**Background**

Office and campus installers end their fixed, shielded four-pair cables in a rack, where users connect equipment with patch cords. They need a 24-port shielded RJ45 patch panel, one rack unit high. We are a connector and sheet-metal works. Our solder line takes boards up to 200 mm long, and the tooling budget allows one mould for each kind of moulded piece.

**Goals**

- 24 shielded RJ45 ports in one row, to IEC 60603-7: mouth 11.9 x 6.8 mm, at least 0.98 N on each plug contact, 750 matings, and a 50 N pull on a latched plug.
- Category 5e at 100 MHz: near-end crosstalk 43 dB or better, far-end 35.1 dB or better.
- Power over Ethernet passes through at up to 57 V and 0.75 A a conductor.
- Takes cables 6 to 8 mm across in any mix, with 22 to 26 AWG solid conductors, wired with the installer's 110-type punch-down tool. Every cable's shield is earthed.
- The wiring space opens without tools.
- Unused ports keep out most dust, with no loose caps.

**Constraints**

- Volume: 20,000 panels a year.
- Rack to EIA-310: opening 450 mm, height unit 44.45 mm, M6 holes 465.1 mm apart across and 31.75 mm apart in height.
- Depth behind the rack's front face: 125 mm at most, to leave room for cables and the rear door.
- Mass: under 2 kg, so that one person can hold the panel and drive the screws.
- The 24 cables together pull down with 100 N at the rear. None of it may reach the terminations.
- The rack's earth wire ends in an M4 ring lug.
- Indoors, -10 to 60 °C. Plastics to UL 94 V-0.
- Factory cost: 45 euros at most.

**Design reasoning**

### What the brief loads and limits

Three loads set the structure.

- **Cables:** 100 N about 95 mm behind the rack face. The rack screws are 31.75 mm apart in height, so each lower one takes about 100 × 95 / 31.75 / 2 = 150 N.
- **Plug:** 50 N outward on one latch.
- **Punch-down tool:** I allow 150 N on one terminal block for a tool set high.

Width sets the rest: 24 ports, each with its cable and eight terminals, share a 450 mm opening.

### Fitting a cable, eight terminals and a jack into 17 mm

A shielded jack comes to 16.6 mm wide. Behind it, a 7 mm terminal block and a 10 mm cable lane also add up to 17 mm, so the port pitch is 17 mm. The lane takes an 8 mm cable with 1 mm each side.

| Choice | Taken | Alternative and why it loses |
|---|---|---|
| Boards | Three of eight ports, 139 mm long | Two of twelve: 12 × 17 = 204 mm, over the solder line's 200 mm |
| Terminal rows | Eight in line, front to rear | Two rows of four across the port: 4 × 3.81 mm plus the same end walls is 18.4 mm, over the pitch |
| Shield grip | A separate spring on each cable | A rigid bar stops on an 8 mm cable, 2 mm above a 6 mm one |
| Cover | Front edge under a lip, two thumbscrews | A screw at each corner doubles the screws |
| Sheet | Galvanised steel | Aluminium is lighter but dearer; steel stays under 2 kg, so cost decides |

From front to rear come jacks, blocks, shield clamps and a tray for cable ties. The tray ends 99 mm behind the rack face and the leaning earth post 108 mm.

### A frame that carries cables and earth

The front plate is 482.6 x 43.65 x 1.5 mm, with three windows. The base is 445 mm wide, 2.5 mm clear of the opening each side. Its floor steps up to a shelf 11 mm high, so the 10 mm clamp screws stay inside the panel. The shelf's strip also brings the cables level with the boards: 11.4 mm against 11.6 mm. Twenty-four T-shaped tabs on the tray hold the ties.

The cover's front edge reaches 9 mm under the plate's lip. Drawn back 10 mm, it is free. Seven bare pips fill the 0.75 mm gap to the lip; the outer two press on it and bond the seam.

The cover tips up, so under another unit the panel must first come forward out of the rack, and ordinary rack screws would call for a screwdriver. Four M6x16 screws with knurled heads, 11 mm across and 12 mm long, are therefore packed with the panel; the model does not have them. The next unit's screws sit only 44.45 − 31.75 = 12.7 mm away, which leaves 1.7 mm between two such heads. Fingers give an estimated 0.3 N·m, so each screw clamps with about 0.3 / (0.2 × 0.006) = 250 N, against the 150 N that the cables put on a lower one.

Earth runs from cable shield to ground strip, base, standoffs, boards and jack shields, and from the base to the stud. These faces are masked from the paint.

### Taking the punch-down blow

Each board has six standoffs, the rear two 85 mm apart. A blow between them would bend the 1.6 mm board and strain its solder joints. A ribbed support therefore fills the space below. Two ribs under each block carry the blow at 150 / (2 × 1.25 × 31.85) = 1.9 MPa on average. Taken by one terminal's 3.81 mm alone it is 16 MPa, against about 50 MPa at which PC-ABS yields.

A terminal blade must hold copper of 0.40 to 0.64 mm. Its arms are about 10 mm long on a sheared 0.05 mm slit, with an estimated grip of 14 to 23 N. At the eye that is 23 × 10 / 0.484 = 475 MPa, against a yield of about 550 MPa for spring-hard phosphor bronze. The thickest wire opens each arm by up to (0.64 − 0.05) / 2 = 0.3 mm, so how much of that the copper takes up must be worked out before the die is made. The blades stand at 45° to the wire: square to it, their 5.2 mm width would overrun the 3.81 mm pitch.

### A jack that shuts itself

A hinged shutter swings inward as the plug enters, and a torsion spring returns it. An outward flap would need a second hand. The contacts slope up under the plug. Behind it, odd and even ones run 2 mm apart in height to limit crosstalk. The boards' copper must offset what remains; it is not in the model yet.

The latch catches behind a 2.4 mm wall, on two faces of 1.12 x 1.6 mm: 50 / 3.6 = 14 MPa. Two fingers of the shield press the plug's shell, and a leaf in its roof presses the window's edge.

### Pieces at 20,000 panels a year

| Piece (per panel) | Material | Process and what it asks |
|---|---|---|
| Front plate, base, cover (1 each) | Galvanised steel, 1.5 mm; cover 1.0 mm | Stamped, bent, powder coated; inside radius equal to thickness, extruded collars for threads |
| Jack housing (24) | PBT-GF30 V0 | Moulded with one slide; chamber open at the top |
| Shutter, terminal block (24 each) | PC V0 | Moulded between two halves; no undercuts |
| Board support (3) | PC-ABS V0 | Moulded; thin tapered ribs |
| Contacts (96 short, 96 long) | Phosphor bronze, 0.45 mm | Progressive die; gold only where the plug wipes, for cost |
| Terminal blade (192) | Phosphor bronze, 0.6 mm, tinned | Progressive die; slit sheared |
| Jack shield (24) | Brass, 0.25 mm, nickel | Progressive die; flap and tabs folded at assembly |
| Shutter spring (24) | Stainless 301 wire, 0.2 mm | Wire former |
| Ground strip (3) | Brass, 0.4 mm, tinned | Pierced, dimpled, blanked |
| Twin clamp (12) | C45 steel, 0.4 mm, zinc | Formed soft, then hardened |
| Thumbscrew (2) | C10C steel, nickel | Headed, thread rolled |
| Earth post (1) | Brass C360, nickel | Turned |
| Board (3) | FR4, 1.6 mm | Etched, drilled, soldered |

Bought: 18 M3 standoffs, 24 M3x5 and 12 M3x10 screws, the M4 stud and its spring washer, and the four M6x16 rack screws.

### Order of assembly

1. Set the plate on the base by two half-shears, spot weld and coat. Clinch in the standoffs and stud.
2. Lay in the board supports.
3. Load contacts, shutter and spring into each housing, then fold the shield round it. Press blades into the blocks.
4. Solder jacks and blocks to the boards and test.
5. Slide the boards in, jacks into the windows, and screw them down.
6. Fit strips and clamps, then cover, thumbscrews, washer and earth post.
7. Pack the panel with its four rack screws.

### Check against the brief

| Target | Verdict |
|---|---|
| 24 ports, mouth 11.9 x 6.8 mm | Met; the size holds at the narrow end of the draft |
| 0.98 N on each contact | To be tested; estimate 1.3 to 1.8 N, and 1.2 N on a plug crimped low |
| 750 matings, 50 N on the latch | To be tested |
| Category 5e | To be tested, with the boards' copper |
| 57 V, 0.75 A | To be tested; 0.75 / (0.45 × 0.5) = 3.3 A/mm² in the contacts |
| 6 to 8 mm cables, 22 to 26 AWG, 110 tool | Lane and notches clear 8 mm; grip to be tested |
| Every shield earthed | Met in layout: one wing and one dimple a cable; resistance to be tested |
| Opens without tools | Met with the space above free. Under another unit, to be tested: the knurled rack screws come out by hand first, and the panel comes about 100 mm forward, for which its cables need slack |
| Dust, no loose caps | No loose caps: met. Dust: to be tested; about four fifths of each mouth is covered |
| EIA-310, 1U | Met: 482.6 x 43.65 mm, body 445 mm |
| Depth 125 mm | Met: 108 mm, at the earth post |
| Under 2 kg | Met: about 1.75 kg, or 1.8 kg with the rack screws |
| 100 N of cables | To be tested, with the ears' bending and the rack screws tightened only by hand, 150 N on each lower one. That the ties keep all of it off the terminations is not shown; a pull on tied cables must settle it |
| M4 lug | Met: the M4 stud stands 10 − 1.5 = 8.5 mm above the tray |
| -10 to 60 °C, V-0 | Plastics are V-0 grades; temperature to be tested |
| Boards to 200 mm, one mould a piece | Met: 139 mm, four moulds |
| 45 euros | Not costed, so open until pieces and assembly are priced, before release; steel sheet, striped gold and identical boards serve it, and the knurled rack screws add to it |

These limits remain, and the needs they touch stay open:

- The cover tips up to come off, so the unit above must be free or the panel out of the rack. Its thumbscrews are not captive. The buyer must be asked whether bringing the panel out by hand first counts as opening without tools.
- Category 5e rests on the boards' compensating copper, which must be laid out and measured first. The panel does not reach Category 6 and must not be marked so.
- A 0.9 mm slit stays under each shutter so that it can pass the contacts, and the cover has no gasket. If the dust test fails, the shutter's foot must change.

design.py (build123d, millimetres) builds the pieces and their assembly, and ends with product, the parts list, where each made piece names the folder of its shop programs. Its other words: bodies: what moves as one, the first standing still; joins: how the copies of a body hold; joints: a tree, each at 0 in the pose drawn; after: joints that move first; holds_by: the pair that keeps a setting, or hand, or load; lifts_off: kept on by its weight, or free to be pulled out; stops: copies that meet at the end of a range; springs: their two ends; order: each copy with the way it comes from, and how far; show: about six seconds of the product at work; stands: false if it is held, hung or bolted down; mounted: what a wall, door or bench holds; comes_out: pulls right out; carries: the load of its use; yearly: how many are made in a year; spec: the ratings, loads, sizes and flows of such a product; turn: leaves its place by turning; tools: tool points with their payload.

FILE: design.py
"""24-port shielded RJ45 punch-down patch panel, 19 inch, 1U. The jacks face +y; the back of the front plate is y = 0."""
from math import ceil, cos, radians, sin, tan

from build123d import *


# Front plate, EIA-310 1U
PLATE_W, PLATE_H, PLATE_T, PLATE_CORNER = 482.6, 43.65, 1.5, 2.5
RACK_SPAN, RACK_RISE, RACK_SLOT = 465.1, 31.75, (12.5, 7)
LIP_W, LIP_DEPTH, LIP_CORNER, LIP_RELIEF = 424, 12.5, 3, 4
WINDOW_W, WINDOW_H = 136.6, 17  # their upper edges are bare, for the jacks' roof leaves
LOCATOR_D, LOCATOR_H, LOCATOR_HOLE, LOCATOR_Z = 3, 0.8, 3.2, 7.5  # half-shears set the plate on the base for welding

# Three groups of eight ports; each cable runs in a lane beside its terminal block
GROUP_PITCH, PORT_PITCH, LANE_SHIFT = 141, 17, 3
GROUP_X = [-GROUP_PITCH, 0, GROUP_PITCH]
PORT_X = [(n - 3.5) * PORT_PITCH for n in range(8)]
PAIR_X = [(n - 1.5) * 2 * PORT_PITCH for n in range(4)]
PORTS = [g + x for g in GROUP_X for x in PORT_X]
CLAMPS = [g + x + LANE_SHIFT for g in GROUP_X for x in PAIR_X]

# Cover
COVER_T, COVER_W, COVER_TOP, COVER_FRONT, COVER_REAR = 1, 440.5, 41.4, -3.5, -80.5
RIDGE_Y, SLOPE = -41, 22
NOTCH_W, NOTCH_TOP = 9, 20.8
SKIRT_GAP = 0.8  # over the shelf
PIP_D, PIP_Y, PIP_PITCH, PIP_COUNT, COVER_FREE = 2, -8, 48, 7, 1  # the front edge slides under the lip with play, and springs bare pips against it
GUIDE_W, GUIDE_H, GUIDE_PLAY = 10, 7, 0.5  # two tabs centre that edge between the walls' seats
THUMB_X, THUMB_DOWN, THUMB_HOLE = 213.7, 32.4, 4.8

# Base, with end walls and cable tray
BASE_T, BASE_W, SHELF_Z, WALL_HEEL = 1.5, 445, 11, 7.3
BEND = 2 * BASE_T  # outer radius of its bends
FLOOR_W = BASE_W - 2 * BEND - BASE_T
STEP_Y, WELD_FLANGE_W, WELD_FLANGE_H, TAB_LEG = -65.8, 416, 11, 12.5
SEAT_LEG = 9  # the cover's seats stay clear of the punch-down tool
COLLAR_EDGE, COLLAR_CORNER = 5, 4.4  # a rounded tab round each thumbscrew's collar stays clear of the last clamp
TRAY_Y, TRAY_SLOPE, TRAY_EDGE, TRAY_CORNER = -85.5, 30, 9, 2.5
TEE_SPAN, TEE_NECK, TEE_HEAD, TEE_TIP, TEE_R = 14, 4.5, (8.4, 3), 15.5, 0.6
LUG_W, POST_DOWN = 12, 9.5
POST_X = (LUG_W - FLOOR_W) / 2
COLLAR_H = 1.3  # tapped collars, M3 in the shelf and M4 in the walls

# Boards
BOARD_T, BOARD_W, BOARD_FRONT, BOARD_REAR = 1.6, 139, -2.2, -62.2
STANDOFF_H, STANDOFF_D, BOARD_HOLE = 10, 4.2, 3.2
BOARD_TOP = STANDOFF_H + BOARD_T
BOARD_SCREWS = [(PORT_X[n] + LANE_SHIFT, y) for y, lanes in ((-29, (0, 2, 5, 7)), (-50, (1, 6))) for n in lanes]
DRILL = {"contact": 1, "blade": 1.3, "shield": 1.3, "peg": 2.2}

# Board support: two ribs take the punch-down blow under each block, and one carries the jacks' front
SUPPORT_T, SUPPORT_FRONT, SUPPORT_HOLE, SUPPORT_PLAY = 1.5, -3.2, 4.6, 0.05
RIB_T, RIB_L, RIB_SPAN, RIB_ROOT, FRONT_RIB_Y = 1.4, 32, 5, 0.4, -4.4

# Jack, RJ45 to IEC 60603-7, latch up; its origin is the foot of its face
JACK_W, JACK_L, JACK_H, JACK_FLOOR, JACK_WALL, JACK_Y, DRAFT = 16, 25, 16, 4.2, 1.3, 2.6, 0.6
MOUTH_W, MOUTH_H, CATCH, PLUG_STOP = 11.9, 6.8, 2.4, 8.8  # IEC 60603-7
LATCH_SLOTS = [(6.3, 8.4), (4.06, 10)]  # width and height over the floor
CONTACT_PITCH = 1.02  # IEC 60603-7
THROAT_W, CHAMBER_W, CHAMBER_FLOOR, UNDER_FLOOR, STOP_L, STOP_H, CORE_R = 10.7, 12.2, 3.5, 0.65, 2, 6.4, 0.3
COMB_SLOT, COMB_Y, COMB_FOOT, LEDGE_Y, WELL = 0.65, (-2.25, -3.2), 1.4, -3, (8.6, 7.6)
PEG_D, PEG_L, PEGS = 2, 2.6, [(-6.6, -15), (6.6, -15)]
MOUTH_Z = JACK_FLOOR + MOUTH_H / 2

# Contacts: the tips are preloaded under a ledge. A latched plug meets 1.3 to 1.8 N, one crimped low 1.2 N; 550 MPa at the most.
# Behind the plug they widen, and odd and even pins run 2 apart, so that they add no crosstalk between pairs 3-6 and 4-5.
CONTACT_T, CONTACT_W, CONTACT_R, CONTACT_SLOPE, CONTACT_TIP, TAIL_L = 0.45, 0.5, 1.35, 25, (-2.5, 3.25), 2.8
BEAM_W, BEAM_TAPER = 1.4, (-11.5, -13.5)
CONTACT_TAIL = {"Short contact": -20.6, "Long contact": -22.6}  # odd pins, even pins
CONTACT_TOP = {"Short contact": 6.6, "Long contact": 8.6}
CONTACT_FREE = {"Short contact": (2.5, 4), "Long contact": (4, 6)}  # degrees of preload at root and crest
CONTACT_SLIT, BARB, GRIP, FUNNEL = 0.8, (0.05, 0.8), 0.02, 0.3  # a barb's bite and length
PINS = {n: ((n - 4.5) * CONTACT_PITCH, CONTACT_TAIL["Short contact" if n % 2 else "Long contact"]) for n in range(1, 9)}

# Shield: a finger from each side wraps the face and presses the plug's shell with 1.8 N; a leaf in the roof presses the window's edge
SHIELD_T, SHIELD_PLAY, SIDE_FOOT = 0.25, 0.05, 1
FINGER_X, FINGER_Z, FINGER_W, FINGER_L, FINGER_LEAN, FINGER_TIP = 6.3, 9.4, 2.8, 4, 9, (25, 1.1)  # the tip's angle and length
GROOVE_X, GROOVE_H, GROOVE_L = 6.9, 3.6, 5.4  # room for the fingers
LEAF_W, LEAF_ROOT, LEAF_CREST, LEAF_RISE, LEAF_TIP, LEAF_FREE, LEAF_CUT = 6, -11.7, -2.4, 0.43, (40, 1.3), 3, 0.3
LEAF_ROOM, CRIMP_Y, CRIMP_W, CRIMP_L = 0.7, -3.7, 2, 1.6
SHIELD_X = JACK_W / 2 + SHIELD_PLAY + SHIELD_T / 2
SHIELD_PINS, SHIELD_PIN_W = [(-SHIELD_X, -9), (SHIELD_X, -12)], 1
FLAP_W = 2 * SHIELD_X - 5 * SHIELD_T
HOOK_X = (FLAP_W - CRIMP_W) / 2  # the rear flap hooks under at its ends only, clear of the tails by IEC 60603-7's creepage of 1.4

# Dust shutter and its spring; their origin is the pivot. Below the shield's fingers it fills the mouth, and its foot just clears the contacts
SHUTTER_W, SHUTTER_L, SHUTTER_T, SHUTTER_FOOT = 10.4, 9.9, 1.4, (11.5, 2.5)
PIVOT_L, PIVOT_PLAY, SWING = 13.6, 0.3, 91.5
WIRE, COIL_R, COIL_X, COIL_PITCH, COILS, LEG, LEG_LEAN, PRELOAD = 0.2, 0.9, 3.4, 0.24, 6, 3.4, 27, 20
PIVOT = (-CATCH - SHUTTER_T / 2, JACK_H - COIL_R - WIRE / 2)
LEG_SEAT, LEG_ROOM = (2, 4.2), (1.1, 2.2)  # along the leg's slope; width and depth round the coil
COIL_TURN = 360 * COILS + 90 + LEG_LEAN
COIL_L = COIL_PITCH * COIL_TURN / 360

# Terminal block, eight ways, for 110 and LSA tools; ribs at both faces pinch insulation of 0.9 to 1.5
BLOCK_Y, WAY_PITCH, BLADE_TURN = -45.4, 3.81, 45
BLOCK_X = LANE_SHIFT - PORT_PITCH / 2
WAYS = [(3.5 - n) * WAY_PITCH for n in range(8)]
BLOCK_W, BLOCK_L, BLOCK_H, BLOCK_FLOOR, POCKET = 7, 33.6, 18.5, 1.8, (1.1, 5.4)
WIRE_SLOT, WIRE_PINCH, PINCH_L, WIRE_FLOOR, WIRE_LEAD = 1.5, 0.8, 1.2, 14, 2
# Blade: tapered arms 10 long on a sheared slit stay sprung on 26 to 22 AWG, with 14 to 23 N
BLADE_T, BLADE_W, BLADE_TIP_W, BLADE_TOP, BLADE_SHANK, BLADE_TAIL = 0.6, 5.2, 2.2, 17, 1.4, 0.9
BLADE_SLIT, BLADE_ROOT, BLADE_EYE, BLADE_MOUTH = 0.05, 4.7, 0.8, (1.5, 1.1)

# Ground strip and twin clamps. The screw seats the clamp's foot; each wing is a spring of its own, 13 N on a cable of 6 and 46 N on one of 8
CLAMP_Y, STRIP_T, STRIP_L, STRIP_W, DIMPLE_D, DIMPLE_H = -73.5, 0.4, 128, 8, 2, 0.7
STRIP_SCREWS, M3_HOLE = [-2 * PORT_PITCH, 2 * PORT_PITCH], 3.4
CLAMP_T, CLAMP_W, CLAMP_FOOT, CLAMP_REACH, CLAMP_TOP, CLAMP_LIFT = 0.4, 10, 3.9, 16, 12, 6
WING_FALL, ELBOW_R = 22, 1  # the wings' backs fall outward, to lift under the collar's tab and flex under the cover
FOOT_R, WING_R, ARCH_R, ARCH_H, ARCH_FLANK, ARCH_TIP = 0.8, 1.5, 5, 6.3, 15, 3
SHORT_SCREW, CLAMP_SCREW = 5, 10

# Thumbscrews and earth post
HEAD_D, HEAD_H, HEAD_ROUND, SHOULDER_D, SHOULDER_H, CROSS = 9.5, 7, 1.5, 6.5, 3.5, (5, 1.2, 2.5)
THUMB_L, M4, M4_PITCH, M3, M3_PITCH = 6, 4, 0.7, 3, 0.5
POST_D, POST_H, POST_COLLAR, POST_BORE, POST_CUP, POST_CHAMFER = 9, 21, (11, 2), 4.5, 7, 0.5
POST_THREAD, STUD_L, WASHER_T = 9, 10, 0.5


def along(point, angle, length):
    return point[0] + length * cos(radians(angle)), point[1] + length * sin(radians(angle))


def sloping(y, z, angle):
    """A plane through (0, y, z) that falls to the rear."""
    return Plane(Location((0, y, z), (angle, 0, 0)))


COVER_PLANE = sloping(RIDGE_Y, COVER_TOP, SLOPE)
TRAY_PLANE = sloping(TRAY_Y, SHELF_Z, TRAY_SLOPE)
THUMBS = [COVER_PLANE.location * Pos(x, -THUMB_DOWN) for x in (-THUMB_X, THUMB_X)]
THUMB_COLLARS = [place * Pos(Z=-COVER_T - BASE_T - COLLAR_H) for place in THUMBS]
POST = TRAY_PLANE.location * Pos(POST_X, -POST_DOWN)
ON_TOP, REARWARD = (Align.CENTER, Align.CENTER, Align.MIN), (Align.CENTER, Align.MAX, Align.MIN)


def sheet_section(line, t, radii, plane=Plane.YZ):
    """The section of a bent sheet, from its middle line and its inside radii."""
    with BuildSketch(plane) as section:
        with BuildLine():
            FilletPolyline(*line, radius=[r + t / 2 for r in radii]) if radii else Line(*line)
        trace(line_width=t)
    return section.sketch


def mirrored(half):
    return half + [(-x, *rest) for x, *rest in reversed(half)]


LIP_LINE = [(PLATE_T / 2, PLATE_H - LIP_RELIEF), (PLATE_T / 2, PLATE_H - PLATE_T / 2), (-LIP_DEPTH, PLATE_H - PLATE_T / 2)]
WINDOW_Z = BOARD_TOP + (JACK_H + SHIELD_T) / 2
LOCATOR_X = [-GROUP_PITCH / 2, GROUP_PITCH / 2]


def make_front_plate():
    with BuildPart() as plate:
        with BuildSketch(Plane.XZ):
            with Locations((0, PLATE_H / 2)):
                RectangleRounded(PLATE_W, PLATE_H, PLATE_CORNER)
                with GridLocations(RACK_SPAN, RACK_RISE, 2, 2):
                    SlotOverall(*RACK_SLOT, mode=Mode.SUBTRACT)
            with Locations((0, PLATE_H)):
                Rectangle(LIP_W + 2 * PLATE_T, 2 * LIP_RELIEF, mode=Mode.SUBTRACT)
            with Locations([(g, WINDOW_Z) for g in GROUP_X]):
                RectangleRounded(WINDOW_W, WINDOW_H, PLATE_T / 2, mode=Mode.SUBTRACT)
        extrude(amount=-PLATE_T)
        extrude(sheet_section(LIP_LINE, PLATE_T, [PLATE_T]), LIP_W / 2, both=True)
        fillet(plate.edges().filter_by(Axis.Z).group_by(Axis.Y)[0], LIP_CORNER)
        for y, mode in (0, Mode.ADD), (PLATE_T, Mode.SUBTRACT):
            with Locations([(x, y, LOCATOR_Z) for x in LOCATOR_X]):
                Cylinder(LOCATOR_D / 2, LOCATOR_H, rotation=(90, 0, 0), align=ON_TOP, mode=mode)
    return plate.part


def knee(y, z, angle, depth):
    """Where a level face and a slope meet, taken a depth under both."""
    return y + depth * tan(radians(angle / 2)), z - depth


TRAY_KNEE = knee(TRAY_Y, SHELF_Z, TRAY_SLOPE, BASE_T / 2)
BASE_LINE = [(-BASE_T / 2, WELD_FLANGE_H), (-BASE_T / 2, BASE_T / 2), (STEP_Y, BASE_T / 2), (STEP_Y, TRAY_KNEE[1]),
             TRAY_KNEE, along(TRAY_KNEE, 180 + TRAY_SLOPE, BEND)]
RELIEF = BEND + BASE_T
SEAT = knee(RIDGE_Y, COVER_TOP, SLOPE, COVER_T)
WALL_KNEE = knee(*SEAT, SLOPE, BEND)
WALL_FOOT = STEP_Y + RELIEF - BASE_T / 2
WALL = [(-BEND, BEND), (-BEND, WALL_KNEE[1]), WALL_KNEE,
        (COVER_REAR, WALL_KNEE[1] - (WALL_KNEE[0] - COVER_REAR) * tan(radians(SLOPE))), (COVER_REAR, WALL_HEEL), (WALL_FOOT, BEND)]
# The wall's flanges: a plane whose y leaves the outer face, from where to where they run along its z, and their leg
WELD_TAB = (sloping(0, 0, 0), RELIEF, SEAT[1] - RELIEF, TAB_LEG)
LEVEL_SEAT = (sloping(*SEAT, 90), SEAT[0] + RELIEF, -BASE_T, SEAT_LEG)
SLOPING_SEAT = (sloping(*SEAT, 90 + SLOPE), BASE_T, (SEAT[0] - COVER_REAR) / cos(radians(SLOPE)) - 2 * COVER_T, SEAT_LEG)
COLLAR_TAB = (SLOPING_SEAT[0], THUMB_DOWN - COLLAR_EDGE, THUMB_DOWN + COLLAR_EDGE, BASE_W / 2 - THUMB_X + COLLAR_EDGE)
WALL_FLANGES = [WELD_TAB, LEVEL_SEAT, SLOPING_SEAT]
STANDOFFS = [(g + x, y) for g in GROUP_X for x, y in BOARD_SCREWS]
STRIP_FIXINGS = [g + x + LANE_SHIFT for g in GROUP_X for x in STRIP_SCREWS]


def tray_edge():
    """The tray's rear edge from left to right: x, distance down the slope, corner radius."""
    neck, head, shoulder, r = TEE_NECK / 2, TEE_HEAD[0] / 2, TEE_TIP - TEE_HEAD[1], TEE_R
    tee = mirrored([(-neck, TRAY_EDGE, r), (-neck, shoulder, r), (-head, shoulder, 2 * r), (-head, TEE_TIP, 2 * r)])
    lug = [(-FLOOR_W / 2, TEE_TIP, TRAY_CORNER), (LUG_W - FLOOR_W / 2, TEE_TIP, TRAY_CORNER), (LUG_W - FLOOR_W / 2, TRAY_EDGE, r)]
    tees = [(c + side * TEE_SPAN / 2 + x, s, radius) for c in CLAMPS for side in (-1, 1) for x, s, radius in tee]
    return lug + tees + [(FLOOR_W / 2, TRAY_EDGE, TRAY_CORNER)]


def end_wall():
    x = (BASE_W - BASE_T) / 2
    with BuildPart() as wall:
        with BuildSketch(Plane.YZ.offset(x)):
            Polygon(*WALL, align=None)
        extrude(amount=BASE_T / 2, both=True)
        foot = (sloping(0, 0, -90), WALL_FOOT, -RELIEF, RELIEF)
        for plane, start, end, leg in [foot, *WALL_FLANGES, COLLAR_TAB]:
            line = [(x, -RELIEF), (x, -BASE_T / 2), (BASE_W / 2 - leg, -BASE_T / 2)]
            extrude(sheet_section(line, BASE_T, [BASE_T], plane.offset(start)), end - start, dir=plane.z_dir)
        fillet(wall.edges().group_by(Axis.X)[0].group_by(SortBy.LENGTH)[0], COLLAR_CORNER)
    return wall.part


def make_base():
    wall = end_wall()
    with BuildPart() as base:
        extrude(sheet_section(BASE_LINE, BASE_T, [BASE_T] * 4), FLOOR_W / 2, both=True)
        with Locations([(side * BASE_W / 2, 0) for side in (-1, 1)]):
            Box(BASE_W - WELD_FLANGE_W, 2 * RELIEF, 2 * WELD_FLANGE_H + 1, mode=Mode.SUBTRACT)
        with BuildSketch(TRAY_PLANE):
            with BuildLine():
                edge = [(-FLOOR_W / 2, BASE_T, 0), *tray_edge(), (FLOOR_W / 2, BASE_T, 0)]
                outline = FilletPolyline([(x, -s) for x, s, _ in edge], radius=[r for *_, r in edge[1:-1]])
                Line(outline @ 0, outline @ 1)
            make_face()
            with Locations((POST_X, -POST_DOWN)):
                Circle(M4 / 2, mode=Mode.SUBTRACT)  # for the clinch stud
        extrude(amount=BASE_T, dir=-TRAY_PLANE.z_dir)
        add([wall, mirror(wall, Plane.YZ, mode=Mode.PRIVATE)])
        with Locations(STANDOFFS):
            Cylinder(STANDOFF_D / 2, BASE_T, align=ON_TOP, mode=Mode.SUBTRACT)
        with Locations([(x, 0, LOCATOR_Z) for x in LOCATOR_X]):
            Cylinder(LOCATOR_HOLE / 2, BASE_T, rotation=(90, 0, 0), align=ON_TOP, mode=Mode.SUBTRACT)
        shelf = [(x, CLAMP_Y, SHELF_Z - BASE_T - COLLAR_H) for x in CLAMPS + STRIP_FIXINGS]
        for thread, collars in (M3, shelf), (M4, THUMB_COLLARS):
            with Locations(collars):
                Cylinder((thread + BASE_T) / 2, COLLAR_H, align=ON_TOP)
                Cylinder(thread / 2, BASE_T + COLLAR_H, align=ON_TOP, mode=Mode.SUBTRACT)
    return base.part


COVER_KNEE = knee(RIDGE_Y, COVER_TOP, SLOPE, COVER_T / 2)
SKIRT_Y, SKIRT_FOOT = COVER_REAR + COVER_T / 2, SHELF_Z + SKIRT_GAP
COVER_LINE = [(COVER_FRONT, COVER_KNEE[1]), COVER_KNEE,
              (SKIRT_Y, COVER_KNEE[1] - (COVER_KNEE[0] - SKIRT_Y) * tan(radians(SLOPE))), (SKIRT_Y, SKIRT_FOOT)]
PIP_X, PIP_H = [(n - (PIP_COUNT - 1) / 2) * PIP_PITCH for n in range(PIP_COUNT)], PLATE_H - PLATE_T - COVER_TOP
GUIDE_X, GUIDE_Y, GUIDE_ROOT = BASE_W / 2 - SEAT_LEG - GUIDE_PLAY - GUIDE_W / 2, COVER_FRONT - COVER_T / 2, COVER_FRONT - 3 * COVER_T
GUIDE_LINE = [(GUIDE_ROOT, COVER_KNEE[1]), (GUIDE_Y, COVER_KNEE[1]), (GUIDE_Y, COVER_TOP - GUIDE_H)]


def make_cover():
    with BuildPart() as cover:
        extrude(sheet_section(COVER_LINE, COVER_T, [COVER_T] * 2), COVER_W / 2, both=True)
        for x in -GUIDE_X, GUIDE_X:
            with Locations((x, COVER_FRONT, COVER_TOP - COVER_T)):
                Box(GUIDE_W + 2 * COVER_T, COVER_FRONT - GUIDE_ROOT, COVER_T, align=REARWARD, mode=Mode.SUBTRACT)
            extrude(sheet_section(GUIDE_LINE, COVER_T, [COVER_T], Plane.YZ.offset(x)), GUIDE_W / 2, both=True)
        for z, mode in (COVER_TOP, Mode.ADD), (COVER_TOP - COVER_T, Mode.SUBTRACT):
            with Locations([(x, PIP_Y, z) for x in PIP_X]):
                Cone(PIP_D / 2 + PIP_H, PIP_D / 2, PIP_H, align=ON_TOP, mode=mode)
        with BuildSketch(Plane.XZ.offset(-SKIRT_Y)):
            with Locations([(x + LANE_SHIFT, SHELF_Z) for x in PORTS]):
                SlotOverall(2 * (NOTCH_TOP - SHELF_Z), NOTCH_W, rotation=90)
        extrude(amount=COVER_T, both=True, mode=Mode.SUBTRACT)
        with Locations(THUMBS):
            Hole(THUMB_HOLE / 2, 2 * COVER_T)
    return cover.part


def make_board():
    holes = {"contact": PINS.values(), "shield": SHIELD_PINS, "peg": PEGS, "blade": [(BLOCK_X, BLOCK_Y + y - JACK_Y) for y in WAYS]}
    with BuildPart() as board:
        with BuildSketch():
            with Locations((0, (BOARD_FRONT + BOARD_REAR) / 2)):
                Rectangle(BOARD_W, BOARD_FRONT - BOARD_REAR)
            with Locations(BOARD_SCREWS):
                Circle(BOARD_HOLE / 2, mode=Mode.SUBTRACT)
            for kind, places in holes.items():
                with Locations([(port + x, JACK_Y + y) for port in PORT_X for x, y in places]):
                    Circle(DRILL[kind] / 2, mode=Mode.SUBTRACT)
        extrude(amount=BOARD_T)
    return board.part

def make_board_support():
    height = STANDOFF_H - BASE_T - SUPPORT_PLAY
    with BuildPart() as support:
        with BuildSketch():
            with Locations((0, SUPPORT_FRONT)):
                RectangleRounded(BOARD_W, SUPPORT_FRONT - BOARD_REAR, SUPPORT_T, align=REARWARD[:2])
            with Locations(BOARD_SCREWS):
                Circle(SUPPORT_HOLE / 2, mode=Mode.SUBTRACT)
        extrude(amount=SUPPORT_T)
        with BuildSketch(Plane.XY.offset(SUPPORT_T)):
            with Locations([(x + BLOCK_X, BLOCK_Y) for x in PORT_X]), GridLocations(RIB_SPAN, 0, 2, 1):
                Rectangle(RIB_T, RIB_L)
            with Locations((0, FRONT_RIB_Y)):
                Rectangle(BOARD_W - 4 * SUPPORT_T, RIB_T)
        extrude(amount=height - SUPPORT_T, taper=DRAFT)
        deck = support.faces().filter_by(Plane.XY).sort_by(Axis.Z)[1]
        fillet([edge for foot in deck.inner_wires() for edge in foot.edges().filter_by(GeomType.LINE)], RIB_ROOT)
    return support.part

def jack_mouth():
    """The room for the plug, its latch and the shield's fingers."""
    with BuildPart() as mouth:
        for w, h, z, depth in (MOUTH_W, MOUTH_H, MOUTH_Z, PLUG_STOP), (2 * GROOVE_X, GROOVE_H, FINGER_Z, GROOVE_L):
            grow = 2 * depth * tan(radians(DRAFT))  # the standard's size holds at the narrow end
            with BuildSketch(Plane.XZ), Locations((0, z)):
                Rectangle(w + grow, h + grow)
            extrude(amount=depth, taper=DRAFT)
        with BuildSketch(Plane.XZ), Locations((0, MOUTH_Z)):
            for w, h in LATCH_SLOTS:
                Rectangle(w, h - MOUTH_H / 2, align=(Align.CENTER, Align.MIN))
        extrude(amount=CATCH)
    return mouth.part


def over_ramp(y):
    """The point of the contacts' upper face at y."""
    slope = radians(CONTACT_SLOPE)
    return y, CONTACT_TIP[1] + (CONTACT_TIP[0] - y) * tan(slope) + CONTACT_T / 2 / cos(slope)


def jack_underside():
    """The cores under the floor and for the shield's tabs, the comb and ledge that hold the contacts' tips, and the well into which they dip."""
    with BuildPart() as cores:
        with Locations((0, -CATCH)):
            Box(THROAT_W, JACK_L - CATCH, UNDER_FLOOR, align=REARWARD)
        with Locations((0, CRIMP_Y), (0, -JACK_L + CRIMP_W / 2)):
            Box(JACK_W, CRIMP_W + 2 * SHIELD_T, UNDER_FLOOR, align=ON_TOP)
        with BuildSketch([Plane.YZ.offset(x) for x, _ in PINS.values()]):
            Polygon((COMB_Y[0], 0), over_ramp(COMB_Y[0]), over_ramp(LEDGE_Y), (LEDGE_Y, JACK_FLOOR), (COMB_Y[1], JACK_FLOOR), (COMB_Y[1], 0), align=None)
        extrude(amount=COMB_SLOT / 2, both=True)
        with Locations((0, COMB_Y[1])):
            Box(*WELL, JACK_FLOOR, align=REARWARD)
        with Locations((0, COMB_Y[0])):
            Box(*WELL, COMB_FOOT, align=REARWARD)
    return cores.part


def slit(width, thickness, depth):
    """A slit that grips a shank which lies along x, with a funnel at its upper end."""
    half = (thickness - GRIP) / 2
    with BuildPart() as core:
        with BuildSketch(Plane.YZ):
            Polygon(*mirrored([(half, 0), (half, depth - 2 * FUNNEL), (half + FUNNEL, depth)]), align=None)
        extrude(amount=width / 2, both=True)
    return core.part


def make_jack_housing():
    mouth, underside, lean = jack_mouth(), jack_underside(), tan(radians(DRAFT))
    contact_slit = slit(CONTACT_SLIT, CONTACT_T, CHAMBER_FLOOR)
    with BuildPart() as housing:
        with BuildSketch():
            Rectangle(JACK_W, 2 * JACK_L)
        extrude(amount=JACK_H, taper=DRAFT)
        split(bisect_by=Plane.XZ)
        chamfer(housing.edges().group_by(Axis.Z)[-1].sort_by(Axis.Y)[-1], SHIELD_T)
        # The shutter swings through the throat, whose front wall is the latch's catch, into the chamber behind the plug
        for w, front, rear, floor in (THROAT_W, CATCH, PLUG_STOP + 1, JACK_FLOOR + MOUTH_H), (CHAMBER_W, PLUG_STOP, JACK_L - JACK_WALL, CHAMBER_FLOOR):
            with BuildSketch(Plane.XY.offset(floor)), Locations((0, -front)):
                RectangleRounded(w, rear - front, CORE_R, align=REARWARD[:2])
            extrude(amount=JACK_H - floor, taper=-DRAFT, mode=Mode.SUBTRACT)
        with Locations([(side * (JACK_W - JACK_WALL + WELL[0]) / 4, -PLUG_STOP) for side in (-1, 1)]):  # the plug's stops
            Box((JACK_W - JACK_WALL - WELL[0]) / 2, STOP_L, STOP_H, align=REARWARD)
        add([mouth, underside], mode=Mode.SUBTRACT)
        with Locations(list(PINS.values())):
            add(contact_slit, mode=Mode.SUBTRACT)
        # Seats of the shutter's pivots, and room for the spring's coil and the shield's leaf
        with BuildSketch(Plane.YZ), Locations((PIVOT[0], PIVOT[1] + 1.1)):
            SlotCenterToCenter(2, SHUTTER_T + PIVOT_PLAY, rotation=90)
        extrude(amount=PIVOT_L / 2 + PIVOT_PLAY / 2, both=True, mode=Mode.SUBTRACT)
        with Locations((THROAT_W / 2, PIVOT[0], JACK_H)):
            Box(THROAT_W / 2 - COIL_X + 2 * WIRE, 2 * (COIL_R + WIRE), 3 * COIL_R, align=(Align.MAX, Align.CENTER, Align.MAX), mode=Mode.SUBTRACT)
        with Locations((0, 0, JACK_H - LEAF_ROOM)):
            Box(LEAF_W + 2 * LEAF_CUT, PLUG_STOP, LEAF_ROOM, align=REARWARD, mode=Mode.SUBTRACT)
        with Locations(PEGS):
            Cone(PEG_D / 2 - 0.05, PEG_D / 2, PEG_L, align=(Align.CENTER, Align.CENTER, Align.MAX))
        chamfer(housing.edges().group_by(Axis.Z)[0], 0.3)
    return housing.part


def contact_line(name):
    top, tail = CONTACT_TOP[name], CONTACT_TAIL[name]
    crest = along(CONTACT_TIP, 180 - CONTACT_SLOPE, (top - CONTACT_TIP[1]) / sin(radians(CONTACT_SLOPE)))
    return [CONTACT_TIP, crest, (tail, top), (tail, CHAMBER_FLOOR)]


def barbs(width, top):
    """One edge of a shank, upward: two barbs that bite into the end of its slit, below the shoulder at top."""
    bite, length = BARB
    return [(width / 2 + x, top - n * length) for n in (2, 1) for x in (bite, 0)] + [(width / 2, top)]


CONTACT_SHANK = [(CONTACT_W / 2 - 0.1, -TAIL_L), (CONTACT_W / 2, 0.4 - TAIL_L), (CONTACT_W / 2, UNDER_FLOOR), *barbs(CONTACT_SLIT, CHAMBER_FLOOR)]


def make_contact(name):
    with BuildPart() as contact:
        extrude(sheet_section(contact_line(name), CONTACT_T, [CONTACT_R] * 2), BEAM_W / 2, both=True)
        with BuildSketch():
            Polygon(*mirrored([(BEAM_W / 2, -JACK_L), (BEAM_W / 2, BEAM_TAPER[1]), (CONTACT_W / 2, BEAM_TAPER[0]), (CONTACT_W / 2, 0)]), align=None)
        extrude(amount=JACK_H, mode=Mode.INTERSECT)
        with BuildSketch(Plane.XZ.offset(-CONTACT_TAIL[name])):
            Polygon(*mirrored(CONTACT_SHANK), align=None)
        extrude(amount=CONTACT_T / 2, both=True)
    return contact.part


ROOF_Z, CRIMP_Z = JACK_H + SHIELD_T / 2, UNDER_FLOOR - SHIELD_PLAY - SHIELD_T / 2
FLAP_Y, WRAP_Y = -JACK_L - SHIELD_PLAY - SHIELD_T / 2, 1.5 * SHIELD_T + SHIELD_PLAY
SHIELD_SIDES = mirrored([(SHIELD_X, SIDE_FOOT), (SHIELD_X, ROOF_Z)])
SHIELD_ENDS = [(SHIELD_T / 2, 0), (SHIELD_T / 2, ROOF_Z), (FLAP_Y, ROOF_Z), (FLAP_Y, SIDE_FOOT)]
HOOK_LINE = [SHIELD_ENDS[-1], (FLAP_Y, CRIMP_Z), (FLAP_Y + CRIMP_L, CRIMP_Z)]
SIDE_Y = (-2 * SHIELD_T, FLAP_Y + 2.5 * SHIELD_T)
CRIMP_LINE = [(SHIELD_X, SIDE_FOOT), (SHIELD_X, CRIMP_Z), (SHIELD_X - CRIMP_L, CRIMP_Z)]
FINGER_CREST = along((FINGER_X, WRAP_Y), -90 - FINGER_LEAN, FINGER_L)
FINGER_LINE = [(SHIELD_X, SIDE_Y[0]), (SHIELD_X, WRAP_Y), (FINGER_X, WRAP_Y), FINGER_CREST, along(FINGER_CREST, FINGER_TIP[0] - 90, FINGER_TIP[1])]
LEAF_TOP = (LEAF_CREST, ROOF_Z + LEAF_RISE)
LEAF_LINE = [(LEAF_ROOT - 2 * SHIELD_T, ROOF_Z), (LEAF_ROOT, ROOF_Z), LEAF_TOP, along(LEAF_TOP, -LEAF_TIP[0], LEAF_TIP[1])]
LEAF_OPENING = (LEAF_LINE[0][0], LEAF_CREST + LEAF_TIP[1] + LEAF_CUT)
FINGER_RADII, LEAF_RADII = [SHIELD_T, SHIELD_T, 4 * SHIELD_T], [2 * SHIELD_T] * 2
# The face's window stands 0.1 off the latch slots and the mouth's floor and top, and wider at the mouth's sides, for the fingers
WINDOW_STEPS = [(FINGER_X + 0.3, MOUTH_H), *[(w / 2, h) for w, h in LATCH_SLOTS]]
SHIELD_WINDOW = [(x + 0.1, JACK_FLOOR + z) for (x, top), low in zip(WINDOW_STEPS, [-0.1] + [h + 0.1 for _, h in WINDOW_STEPS]) for z in (low, top + 0.1)]


def make_jack_shield(ends=SHIELD_ENDS, crimp=CRIMP_LINE, hook=HOOK_LINE):
    with BuildPart() as shield:
        extrude(sheet_section(ends, SHIELD_T, [SHIELD_T] * (len(ends) - 2)), FLAP_W / 2, both=True)
        extrude(sheet_section(SHIELD_SIDES, SHIELD_T, [SHIELD_T] * 2, Plane.XZ.offset(-SIDE_Y[0])), SIDE_Y[0] - SIDE_Y[1], dir=(0, -1, 0))
        with BuildSketch(Plane.XZ):
            Polygon(*mirrored(SHIELD_WINDOW), align=None)
        extrude(amount=SHIELD_T, both=True, mode=Mode.SUBTRACT)
        with Locations((0, LEAF_OPENING[1], JACK_H)):
            Box(LEAF_W + 2 * LEAF_CUT, LEAF_OPENING[1] - LEAF_OPENING[0], SHIELD_T, align=REARWARD, mode=Mode.SUBTRACT)
        extrude(sheet_section(LEAF_LINE, SHIELD_T, LEAF_RADII), LEAF_W / 2, both=True)
        for side in -1, 1:
            finger, tab = ([(side * x, u) for x, u in line] for line in (FINGER_LINE, crimp))
            extrude(sheet_section(finger, SHIELD_T, FINGER_RADII, Plane.XY.offset(FINGER_Z)), FINGER_W / 2, both=True)
            extrude(sheet_section(tab, SHIELD_T, [SHIELD_T] * (len(tab) - 2), Plane.XZ.offset(-CRIMP_Y)), CRIMP_W / 2, both=True)
            extrude(sheet_section(hook, SHIELD_T, [SHIELD_T] * (len(hook) - 2), Plane.YZ.offset(side * HOOK_X)), CRIMP_W / 2, both=True)
        with Locations([(x, y, -TAIL_L) for x, y in SHIELD_PINS]):
            Box(SHIELD_T, SHIELD_PIN_W, TAIL_L + SIDE_FOOT, align=ON_TOP)
    return shield.part


def make_shutter():
    seat = along((0, 0), -LEG_LEAN, COIL_R + WIRE / 2)
    w, depth = LEG_ROOM
    pocket = [(w, w), (w, -depth), *[along(seat, -90 - LEG_LEAN, s) for s in LEG_SEAT], (-w, w)]
    with BuildPart() as shutter:
        Box(SHUTTER_W, SHUTTER_T, SHUTTER_L, align=(Align.CENTER, Align.CENTER, Align.MAX))
        with Locations((0, 0, -SHUTTER_L)):
            Box(SHUTTER_FOOT[0], SHUTTER_T, SHUTTER_FOOT[1], align=ON_TOP)
        fillet(shutter.edges().filter_by(Axis.X).group_by(Axis.Z)[0], 0.5)
        with BuildSketch(Plane.YZ.offset(COIL_X - 2 * WIRE)):  # the spring's inner leg lies on the pocket's slope, 2 from the edge
            Polygon(*pocket, align=None)
        extrude(amount=SHUTTER_W / 2, dir=(1, 0, 0), mode=Mode.SUBTRACT)
        Cylinder(SHUTTER_T / 2, PIVOT_L, rotation=(0, 90, 0))
    return shutter.part


def spring_path():
    with BuildLine() as path:
        coil = Helix(COIL_PITCH, COIL_L, COIL_R)
        Line(coil @ 0 - LEG * (coil % 0), coil @ 0)
        Line(coil @ 1, coil @ 1 + LEG * (coil % 1))
    return path.wire()


def make_shutter_spring():
    path = spring_path()
    with BuildPart() as spring:
        with BuildSketch(Plane(path @ 0, z_dir=path % 0)):
            Circle(WIRE / 2)
        sweep(path=path)
    return spring.part


def make_terminal_block():
    blade_slit = slit(BLADE_SHANK, BLADE_T, BLOCK_FLOOR)
    with BuildPart() as block:
        with BuildSketch():
            RectangleRounded(BLOCK_W, BLOCK_L, 2 * CORE_R)
        extrude(amount=BLOCK_H, taper=DRAFT)
        with BuildSketch(Plane.YZ):  # wire slots; the pointed tooth between two of them splits a pair
            for n, y in enumerate(WAYS):
                side, half = (-1) ** n, WIRE_PINCH / 2
                slot = [(half, WIRE_FLOOR), (half, BLOCK_H - WIRE_LEAD), (half + 0.5, BLOCK_H),
                        (-half - 1, BLOCK_H), (-half, BLOCK_H - WIRE_LEAD), (-half, WIRE_FLOOR)]
                Polygon(*[(y + side * u, z) for u, z in slot[::side]], align=None)
        extrude(amount=BLOCK_W, both=True, mode=Mode.SUBTRACT)
        for floor, size, turn in (WIRE_FLOOR, (WIRE_SLOT, BLOCK_W - 2 * PINCH_L), 90), (BLOCK_FLOOR, POCKET, BLADE_TURN):
            with BuildSketch(Plane.XY.offset(floor)), Locations([(0, y) for y in WAYS]):
                RectangleRounded(*size, 1.5 * CORE_R, rotation=turn)
            extrude(amount=BLOCK_H - floor, taper=-DRAFT, mode=Mode.SUBTRACT)
        with Locations([Pos(0, y) * Rot(Z=90 + BLADE_TURN) for y in WAYS]):
            add(blade_slit, mode=Mode.SUBTRACT)
    return block.part


BLADE = [(BLADE_TAIL / 2 - 0.15, -TAIL_L), (BLADE_TAIL / 2, 0.4 - TAIL_L), (BLADE_TAIL / 2, 0), *barbs(BLADE_SHANK, BLOCK_FLOOR),
         (BLADE_W / 2, BLOCK_FLOOR), (BLADE_W / 2, BLADE_ROOT), (BLADE_TIP_W / 2, BLADE_TOP)]
BLADE_THROAT = [(BLADE_MOUTH[0] / 2, BLADE_TOP), (BLADE_SLIT / 2, BLADE_TOP - BLADE_MOUTH[1]), (BLADE_SLIT / 2, BLADE_ROOT)]


def make_terminal_blade():
    with BuildPart() as blade:
        with BuildSketch(Plane.YZ):
            Polygon(*mirrored(BLADE + BLADE_THROAT), align=None)
            with Locations((0, BLADE_ROOT)):
                Circle(BLADE_EYE / 2, mode=Mode.SUBTRACT)
        extrude(amount=BLADE_T / 2, both=True)
    return blade.part


def make_ground_strip():
    with BuildPart() as strip:
        with BuildSketch():
            RectangleRounded(STRIP_L, STRIP_W, 1)
            with Locations([(x, 0) for x in PAIR_X + STRIP_SCREWS]):
                Circle(M3_HOLE / 2, mode=Mode.SUBTRACT)
        extrude(amount=STRIP_T)
        for z, mode in (STRIP_T, Mode.ADD), (0, Mode.SUBTRACT):  # a dimple bites into each cable's shield
            with Locations([(x, 0, z) for x in PORT_X]):
                Cone(DIMPLE_D / 2 + DIMPLE_H, DIMPLE_D / 2, DIMPLE_H, align=ON_TOP, mode=mode)
    return strip.part


ARCH_APEX = (PORT_PITCH / 2, ARCH_H)
WING = [along(ARCH_APEX, 180 + ARCH_FLANK, ARCH_TIP), ARCH_APEX, (CLAMP_REACH, ARCH_H - (CLAMP_REACH - PORT_PITCH / 2) * tan(radians(ARCH_FLANK))),
        (CLAMP_REACH, CLAMP_TOP - (CLAMP_REACH - CLAMP_FOOT) * tan(radians(WING_FALL))), (CLAMP_FOOT, CLAMP_TOP), (CLAMP_FOOT, CLAMP_T / 2)]
WING_RADII = [ARCH_R, ELBOW_R, ELBOW_R, WING_R, FOOT_R]
CLAMP_LINE, CLAMP_RADII = mirrored(WING), WING_RADII + WING_RADII[::-1]


def make_twin_clamp():
    with BuildPart() as clamp:
        extrude(sheet_section(CLAMP_LINE, CLAMP_T, CLAMP_RADII, Plane.XZ), CLAMP_W / 2, both=True)
        Hole(M3_HOLE / 2)
    return clamp.part


def cross(span, width):
    """A cross recess with straight walls"""
    a, b = span / 2, width / 2
    return mirrored([(b, -a), (b, -b), (a, -b), (a, b), (b, b), (b, a)])


def make_thumbscrew():
    top = SHOULDER_H + HEAD_H
    with BuildPart() as screw:
        Cylinder(M4 / 2, THUMB_L, align=(Align.CENTER, Align.CENTER, Align.MAX))
        Cylinder(SHOULDER_D / 2, SHOULDER_H, align=ON_TOP)
        with Locations((0, 0, SHOULDER_H)):
            Cylinder(HEAD_D / 2, HEAD_H, align=ON_TOP)  # its rolled knurl isn't drawn
        fillet(screw.edges().sort_by(Axis.Z)[-1], HEAD_ROUND)
        chamfer(screw.edges().sort_by(Axis.Z)[0], 0.5)
        with BuildSketch(Plane.XY.offset(top)):
            Polygon(*cross(*CROSS[:2]), align=None)
        extrude(amount=-CROSS[2], mode=Mode.SUBTRACT)
    return screw.part


def make_earth_post():
    r, c, (collar_d, collar_h) = POST_D / 2, POST_CHAMFER, POST_COLLAR
    cup = (POST_CUP - POST_BORE) / 2
    with BuildPart() as post:
        with BuildSketch(Plane.XZ):
            Polygon((2, 0.2), (2.2, 0), (collar_d / 2, 0), (collar_d / 2, collar_h - c), (collar_d / 2 - c, collar_h), (r, collar_h), (r, POST_H - c), (r - c, POST_H),
                    (POST_CUP / 2, POST_H), (POST_BORE / 2, POST_H - cup), (POST_BORE / 2, POST_THREAD), (2, POST_THREAD - 0.15), align=None)  # tapped M4; its knurl isn't drawn
        revolve(axis=Axis.Z)
    return post.part


def make_screw(length):
    """ISO 7045 M3."""
    with BuildPart() as screw:
        with BuildSketch(Plane.XZ):
            Polygon((0, -length), (1.15, -length), (1.5, 0.35 - length), (1.5, 0), (2.8, 0), (2.8, 1.1), (1.6, 2.4), (0, 2.4), align=None)
        revolve(axis=Axis.Z)
        with BuildSketch(Plane.XY.offset(2.4)):
            Polygon(*cross(2.8, 0.7), align=None)
        extrude(amount=-1.4, mode=Mode.SUBTRACT)
    return screw.part


def make_round(outer, height, bore=0):
    with BuildPart() as part:
        Cylinder(outer / 2, height, align=ON_TOP)
        if bore:
            Hole(bore / 2)
    return part.part


JACKS = [Pos(x, JACK_Y, BOARD_TOP) for x in PORTS]
PIVOTS = [jack * Pos(0, *PIVOT) for jack in JACKS]
SPRINGS = [pivot * Plane((COIL_X + COIL_L, 0, 0), x_dir=(0, 0, 1), z_dir=(-1, 0, 0)).location for pivot in PIVOTS]
BLOCKS = [Pos(x + BLOCK_X, BLOCK_Y, BOARD_TOP) for x in PORTS]

if __name__ == "__main__":
    board, housing, shield, shutter, spring = make_board(), make_jack_housing(), make_jack_shield(), make_shutter(), make_shutter_spring()
    short_contact, long_contact, support = make_contact("Short contact"), make_contact("Long contact"), make_board_support()
    block, blade, strip, clamp, thumbscrew = make_terminal_block(), make_terminal_blade(), make_ground_strip(), make_twin_clamp(), make_thumbscrew()
    standoff, short_screw, long_screw = make_round(STANDOFF_D, STANDOFF_H, M3), make_screw(SHORT_SCREW), make_screw(CLAMP_SCREW)
    assembly = Compound(children=[
        Location() * make_front_plate(),  # Front plate-1
        Location() * make_base(),  # Base-1
        Location() * make_cover(),  # Cover-1
        *[place * thumbscrew for place in THUMBS],  # Thumbscrew
        POST * Pos(Z=-BASE_T) * make_round(M4, STUD_L),  # Earth stud-1
        POST * make_round(9, WASHER_T, 4.3),  # Earth washer-1
        POST * Pos(Z=WASHER_T) * make_earth_post(),  # Earth post-1
        *[Pos(x, y) * standoff for x, y in STANDOFFS],  # Standoff
        *[Pos(g, 0, BASE_T) * support for g in GROUP_X],  # Board support
        *[Pos(g, 0, STANDOFF_H) * board for g in GROUP_X],  # Board
        *[Pos(x, y, BOARD_TOP) * short_screw for x, y in STANDOFFS],  # Board screw
        *[jack * housing for jack in JACKS],  # Jack housing
        *[jack * Pos(PINS[n][0]) * short_contact for jack in JACKS for n in (1, 3, 5, 7)],  # Short contact
        *[jack * Pos(PINS[n][0]) * long_contact for jack in JACKS for n in (2, 4, 6, 8)],  # Long contact
        *[jack * shield for jack in JACKS],  # Jack shield
        *[pivot * shutter for pivot in PIVOTS],  # Shutter
        *[place * spring for place in SPRINGS],  # Shutter spring
        *[place * block for place in BLOCKS],  # Terminal block
        *[place * Pos(0, y) * Rot(Z=BLADE_TURN) * blade for place in BLOCKS for y in WAYS],  # Terminal blade
        *[Pos(g + LANE_SHIFT, CLAMP_Y, SHELF_Z) * strip for g in GROUP_X],  # Ground strip
        *[Pos(x, CLAMP_Y, SHELF_Z + STRIP_T) * short_screw for x in STRIP_FIXINGS],  # Strip screw
        *[Pos(x, CLAMP_Y, SHELF_Z + STRIP_T) * clamp for x in CLAMPS],  # Twin clamp
        *[Pos(x, CLAMP_Y, SHELF_Z + STRIP_T + CLAMP_T) * long_screw for x in CLAMPS],  # Clamp screw
    ])


def copies(name, count, group=1):
    """The names of one group of copies."""
    return [f"{name}-{(group - 1) * count + n}" for n in range(1, count + 1)]


def contacts(port):
    return copies("Short contact", 4, port) + copies("Long contact", 4, port)


def made(folder, material, finish, **more):
    return {"folder": folder, "material": material, "finish": finish, **more}


def turns(travel, pitch=M4_PITCH):
    """Degrees, in whole turns, that take a screw so far."""
    return ceil(travel / pitch) * 360


def screw_joint(name, place, travel):
    return {"name": name, "type": "screw", "on": "frame", "moves": name, "at": place.position, "axis": Plane(place).z_dir,
            "pitch": M4_PITCH, "range": [0, turns(travel)], "comes_out": True}

UP, DOWN, FRONT, REAR = [0, 0, 1], [0, 0, -1], [0, 1, 0], [0, -1, 0]
NUMBERS = range(1, len(PORTS) + 1)
UNDONE = {f"{side} thumbscrew": turns(THUMB_L) for side in ("left", "right")}
COVER_DRAW, COVER_SWING = 10, 60  # it is drawn back from under the lip, tipped up on its front edge and taken away
OPENED = {**UNDONE, "cover.slide": COVER_DRAW, "cover.turn": COVER_SWING}
CLAMP_TURN, CLAMP_OUT = turns(CLAMP_LIFT, M3_PITCH), turns(CLAMP_SCREW - CLAMP_T - STRIP_T, M3_PITCH)
TWINS = range(1, len(CLAMPS) + 1)
BANKS = [(1, 4), (3, -4), (2, 0)]  # the outer ones go in first, and move out under the walls' flanges
LEG_TIPS = [Pos(spring_path() @ end) for end in (0, 1)]

product = {
    "name": "24-port shielded RJ45 patch panel, 19 inch rack, 1U",
    "yearly": 20000,
    "pieces": {
        "Front plate": made("front_plate", "galvanised steel DX51D", "black paint"),  # the zinc is left bare for earthing under the lip and at the windows
        "Base": made("base", "galvanised steel DX51D", "black paint"),  # likewise under strips, washer and clinched parts
        "Cover": made("cover", "galvanised steel DX51D", "black paint"),  # likewise on the pips and under the thumbscrews
        "Thumbscrew": made("thumbscrew", "cold-heading steel C10C", "nickel"),
        "Earth post": made("earth_post", "brass C360", "nickel"),
        "Board": made("board", "FR4", "green plastic"),
        "Board support": made("board_support", "PC-ABS V0", "black plastic"),
        "Jack housing": made("jack_housing", "PBT-GF30 V0", "black plastic"),
        "Short contact": made("short_contact", "phosphor bronze", "gold", flexible=True),
        "Long contact": made("long_contact", "phosphor bronze", "gold", flexible=True),
        "Jack shield": made("jack_shield", "brass C260", "nickel", flexible=True, set=True),
        "Shutter": made("shutter", "PC V0", "grey plastic"),
        "Shutter spring": made("shutter_spring", "stainless spring steel 301", "stainless steel", flexible=True),
        "Terminal block": made("terminal_block", "PC V0", "white plastic"),
        "Terminal blade": made("terminal_blade", "phosphor bronze", "tin"),
        "Ground strip": made("ground_strip", "brass C260", "tin"),
        "Twin clamp": made("twin_clamp", "steel C45", "zinc steel", flexible=True),
        "Earth stud": {"bought": f"STUD M4x{STUD_L}"},
        "Earth washer": {"bought": "DIN137 M4"},  # a spring washer, squeezed flat, locks the post
        "Standoff": {"bought": f"STANDOFF M3x{STANDOFF_H}"},
        "Board screw": {"bought": f"ISO7045 M3x{SHORT_SCREW}"},
        "Strip screw": {"bought": f"ISO7045 M3x{SHORT_SCREW}"},
        "Clamp screw": {"bought": f"ISO7045 M3x{CLAMP_SCREW}"},
    },
    "bodies": {"frame": ["Front plate-1", "Base-1"], "cover": ["Cover-1"], "left thumbscrew": ["Thumbscrew-1"], "right thumbscrew": ["Thumbscrew-2"],
               "earth post": ["Earth post-1"], **{f"shutter {p}": [f"Shutter-{p}"] for p in NUMBERS},
               **{f"clamp {n}": [f"Twin clamp-{n}"] for n in TWINS}, **{f"clamp screw {n}": [f"Clamp screw-{n}"] for n in TWINS}},
    "joins": [
        ["Base-1", "Front plate-1", "weld"],  # spot welds through the front flange and the walls' tabs
        # Self-clinching: the sheet flows into a groove under each head; grooves and flush heads aren't drawn
        *[[part, "Base-1", "press"] for part in copies("Standoff", len(STANDOFFS)) + ["Earth stud-1"]],
        # Barbs hold contacts and blades until they are soldered; then their shoulders hold the plastic on the board
        *[[contact, f"Jack housing-{p}", "press"] for p in NUMBERS for contact in contacts(p)],
        *[[blade, f"Terminal block-{p}", "press"] for p in NUMBERS for blade in copies("Terminal blade", 8, p)],
        *[[f"Jack shield-{p}", f"Jack housing-{p}", "crimp"] for p in NUMBERS],  # two hooks of its rear flap and two tabs are folded under the housing
        *[[part, f"Board-{(p + 7) // 8}", "solder"] for p in NUMBERS for part in contacts(p) + copies("Terminal blade", 8, p) + [f"Jack shield-{p}"]],
    ],
    "joints": [
        screw_joint("left thumbscrew", THUMBS[0], THUMB_L),
        screw_joint("right thumbscrew", THUMBS[1], THUMB_L),
        screw_joint("earth post", POST, STUD_L - BASE_T - WASHER_T),
        {"name": "cover", "type": "turn-slide", "on": "frame", "moves": "cover", "at": [0, COVER_FRONT, COVER_TOP - COVER_T], "axis": REAR, "about": [-1, 0, 0],
         "range": {"slide": [0, COVER_DRAW], "turn": [0, COVER_SWING]}, "after": {**UNDONE, "cover.slide": COVER_DRAW},
         "lifts_off": True, "holds_by": "hand"},
        *[{"name": f"clamp screw {n}", "type": "screw", "on": "frame", "moves": f"clamp screw {n}", "at": [x, CLAMP_Y, SHELF_Z], "axis": UP,
           "pitch": M3_PITCH, "range": [0, CLAMP_OUT], "after": OPENED, "comes_out": True} for n, x in enumerate(CLAMPS, 1)],
        *[{"name": f"clamp {n}", "type": "slide", "on": "frame", "moves": f"clamp {n}", "at": [x, CLAMP_Y, SHELF_Z], "axis": UP,
           "range": [0, CLAMP_LIFT], "after": {**OPENED, f"clamp screw {n}": CLAMP_TURN}, "holds_by": [f"Clamp screw-{n}", f"Twin clamp-{n}"]}
          for n, x in enumerate(CLAMPS, 1)],  # with the screw backed off, it lifts and cables are laid in from the side
        *[{"name": f"shutter {p}", "type": "hinge", "on": "frame", "moves": f"shutter {p}", "at": pivot.position, "axis": [-1, 0, 0], "range": [0, SWING]}
          for p, pivot in zip(NUMBERS, PIVOTS)],
    ],
    # A plug swings the shutter to about 80 degrees; the shield's roof is its last stop
    "stops": [{"joint": f"shutter {p}", "at": at, "between": [f"Shutter-{p}", f"{stop}-{p}"]}
              for p in NUMBERS for at, stop in ((0, "Jack housing"), (SWING, "Jack shield"))],
    "springs": [{"copy": f"Shutter spring-{p}", "from": ["frame", (place * LEG_TIPS[0]).position], "to": [f"shutter {p}", (place * LEG_TIPS[1]).position]}
                for p, place in zip(NUMBERS, SPRINGS)],
    "order": [
        {"put": ["Base-1"]},
        {"put": ["Front plate-1"], "from": FRONT, "travel": 20},
        {"put": copies("Standoff", len(STANDOFFS)), "from": DOWN, "travel": 15},
        {"put": ["Earth stud-1"], "from": -TRAY_PLANE.z_dir, "travel": 15},
        *[{"put": [f"Board support-{b}"], "path": [[0, 0, 10], [inward, -12, 0], [0, 0, 40]]} for b, inward in BANKS],
        *[step for p, pivot in zip(NUMBERS, PIVOTS) for step in (
            {"group": f"door {p}", "steps": [{"put": [f"Shutter-{p}"]}, {"put": [f"Shutter spring-{p}"], "from": [1, 0, 0], "travel": 6}]},
            {"group": f"jack {p}", "steps": [
                {"put": [f"Jack housing-{p}"]},
                *[{"put": copies(name, 4, p), "from": UP, "travel": 20} for name in CONTACT_TAIL],
                {"put": [f"@door {p}"], "turn": {"at": pivot.position, "axis": [-1, 0, 0], "angle": 90}, "from": UP, "travel": 15},
                {"put": [f"Jack shield-{p}"], "from": FRONT, "travel": 40}]},
            {"group": f"terminal {p}", "steps": [{"put": [f"Terminal block-{p}"]}, {"put": copies("Terminal blade", 8, p), "from": UP, "travel": 18}]})],
        *[step for b, inward in BANKS for step in (
            {"group": f"module {b}", "steps": [
                {"put": [f"Board-{b}"]},
                *[{"put": [f"@{unit} {p}"], "from": UP, "travel": 10} for unit in ("jack", "terminal") for p in NUMBERS[8 * b - 8:8 * b]]]},
            {"put": [f"@module {b}"], "path": [[0, -3.3, 0], [0, 0, 1.5], [inward, 0, 0], [0, 0, 1.5], [0, -14, 0], [0, 0, 40]]})],
        {"put": copies("Board screw", len(STANDOFFS)), "from": UP, "travel": 40},
        {"put": copies("Ground strip", 3), "from": UP, "travel": 35},
        {"put": copies("Strip screw", len(STRIP_FIXINGS)), "from": UP, "travel": 35},
        {"put": copies("Twin clamp", len(CLAMPS)), "path": [[0, 0, 5], [-3, 0, 0], [0, 0, 30]]},  # the last one slides in under the collar's tab
        {"put": copies("Clamp screw", len(CLAMPS)), "from": UP, "travel": 35},
        {"put": ["Cover-1"], "path": [[0, -COVER_DRAW, 0], [0, 0, 40]]},
        {"put": copies("Thumbscrew", 2), "from": COVER_PLANE.z_dir, "travel": 15},
        {"put": ["Earth washer-1"], "from": TRAY_PLANE.z_dir, "travel": 15},
        {"put": ["Earth post-1"], "from": TRAY_PLANE.z_dir, "travel": 15},
    ],
    "show": [{"move": UNDONE, "seconds": 1.5}, {"move": {"cover.slide": COVER_DRAW}, "seconds": 0.4}, {"move": {"cover.turn": COVER_SWING}, "seconds": 1},
             {"move": {f"clamp screw {n}": CLAMP_TURN for n in TWINS}, "seconds": 1}, {"move": {f"clamp {n}": CLAMP_LIFT for n in TWINS}, "seconds": 0.5},
             {"move": {f"shutter {p}": 85 for p in NUMBERS}, "seconds": 1}, {"move": {f"shutter {p}": 0 for p in NUMBERS}, "seconds": 1}],
    "stands": False,
    "mounted": ["Front plate-1"],
    "carries": [{"on": ["Base-1"], "newtons": 100}],  # 24 cables tied to the tray
    "spec": {
        "size": [PLATE_W, None, PLATE_H], "grams": 1750, "volts": 57, "celsius": [-10, 60],
        "mates": [["Front plate-1", "rack 19 1U"], ["Jack housing-1", "RJ45 jack"], ["Earth stud-1", "M4"]],
        "swap": {"pull": FRONT, "grip": "Front plate-1", "tools": True},
        "amps": {"Short contact-1": 0.75, "Long contact-1": 0.75, "Terminal blade-1": 0.75},
        "loads": [{"on": "Jack housing-12", "newtons": 50, "way": FRONT},  # a pull on a latched plug
                  *[{"on": f"Terminal block-{p}", "newtons": 150, "way": DOWN} for p in (9, 13)]],  # the punch-down tool, set high, at a board's end and middle
    },
}
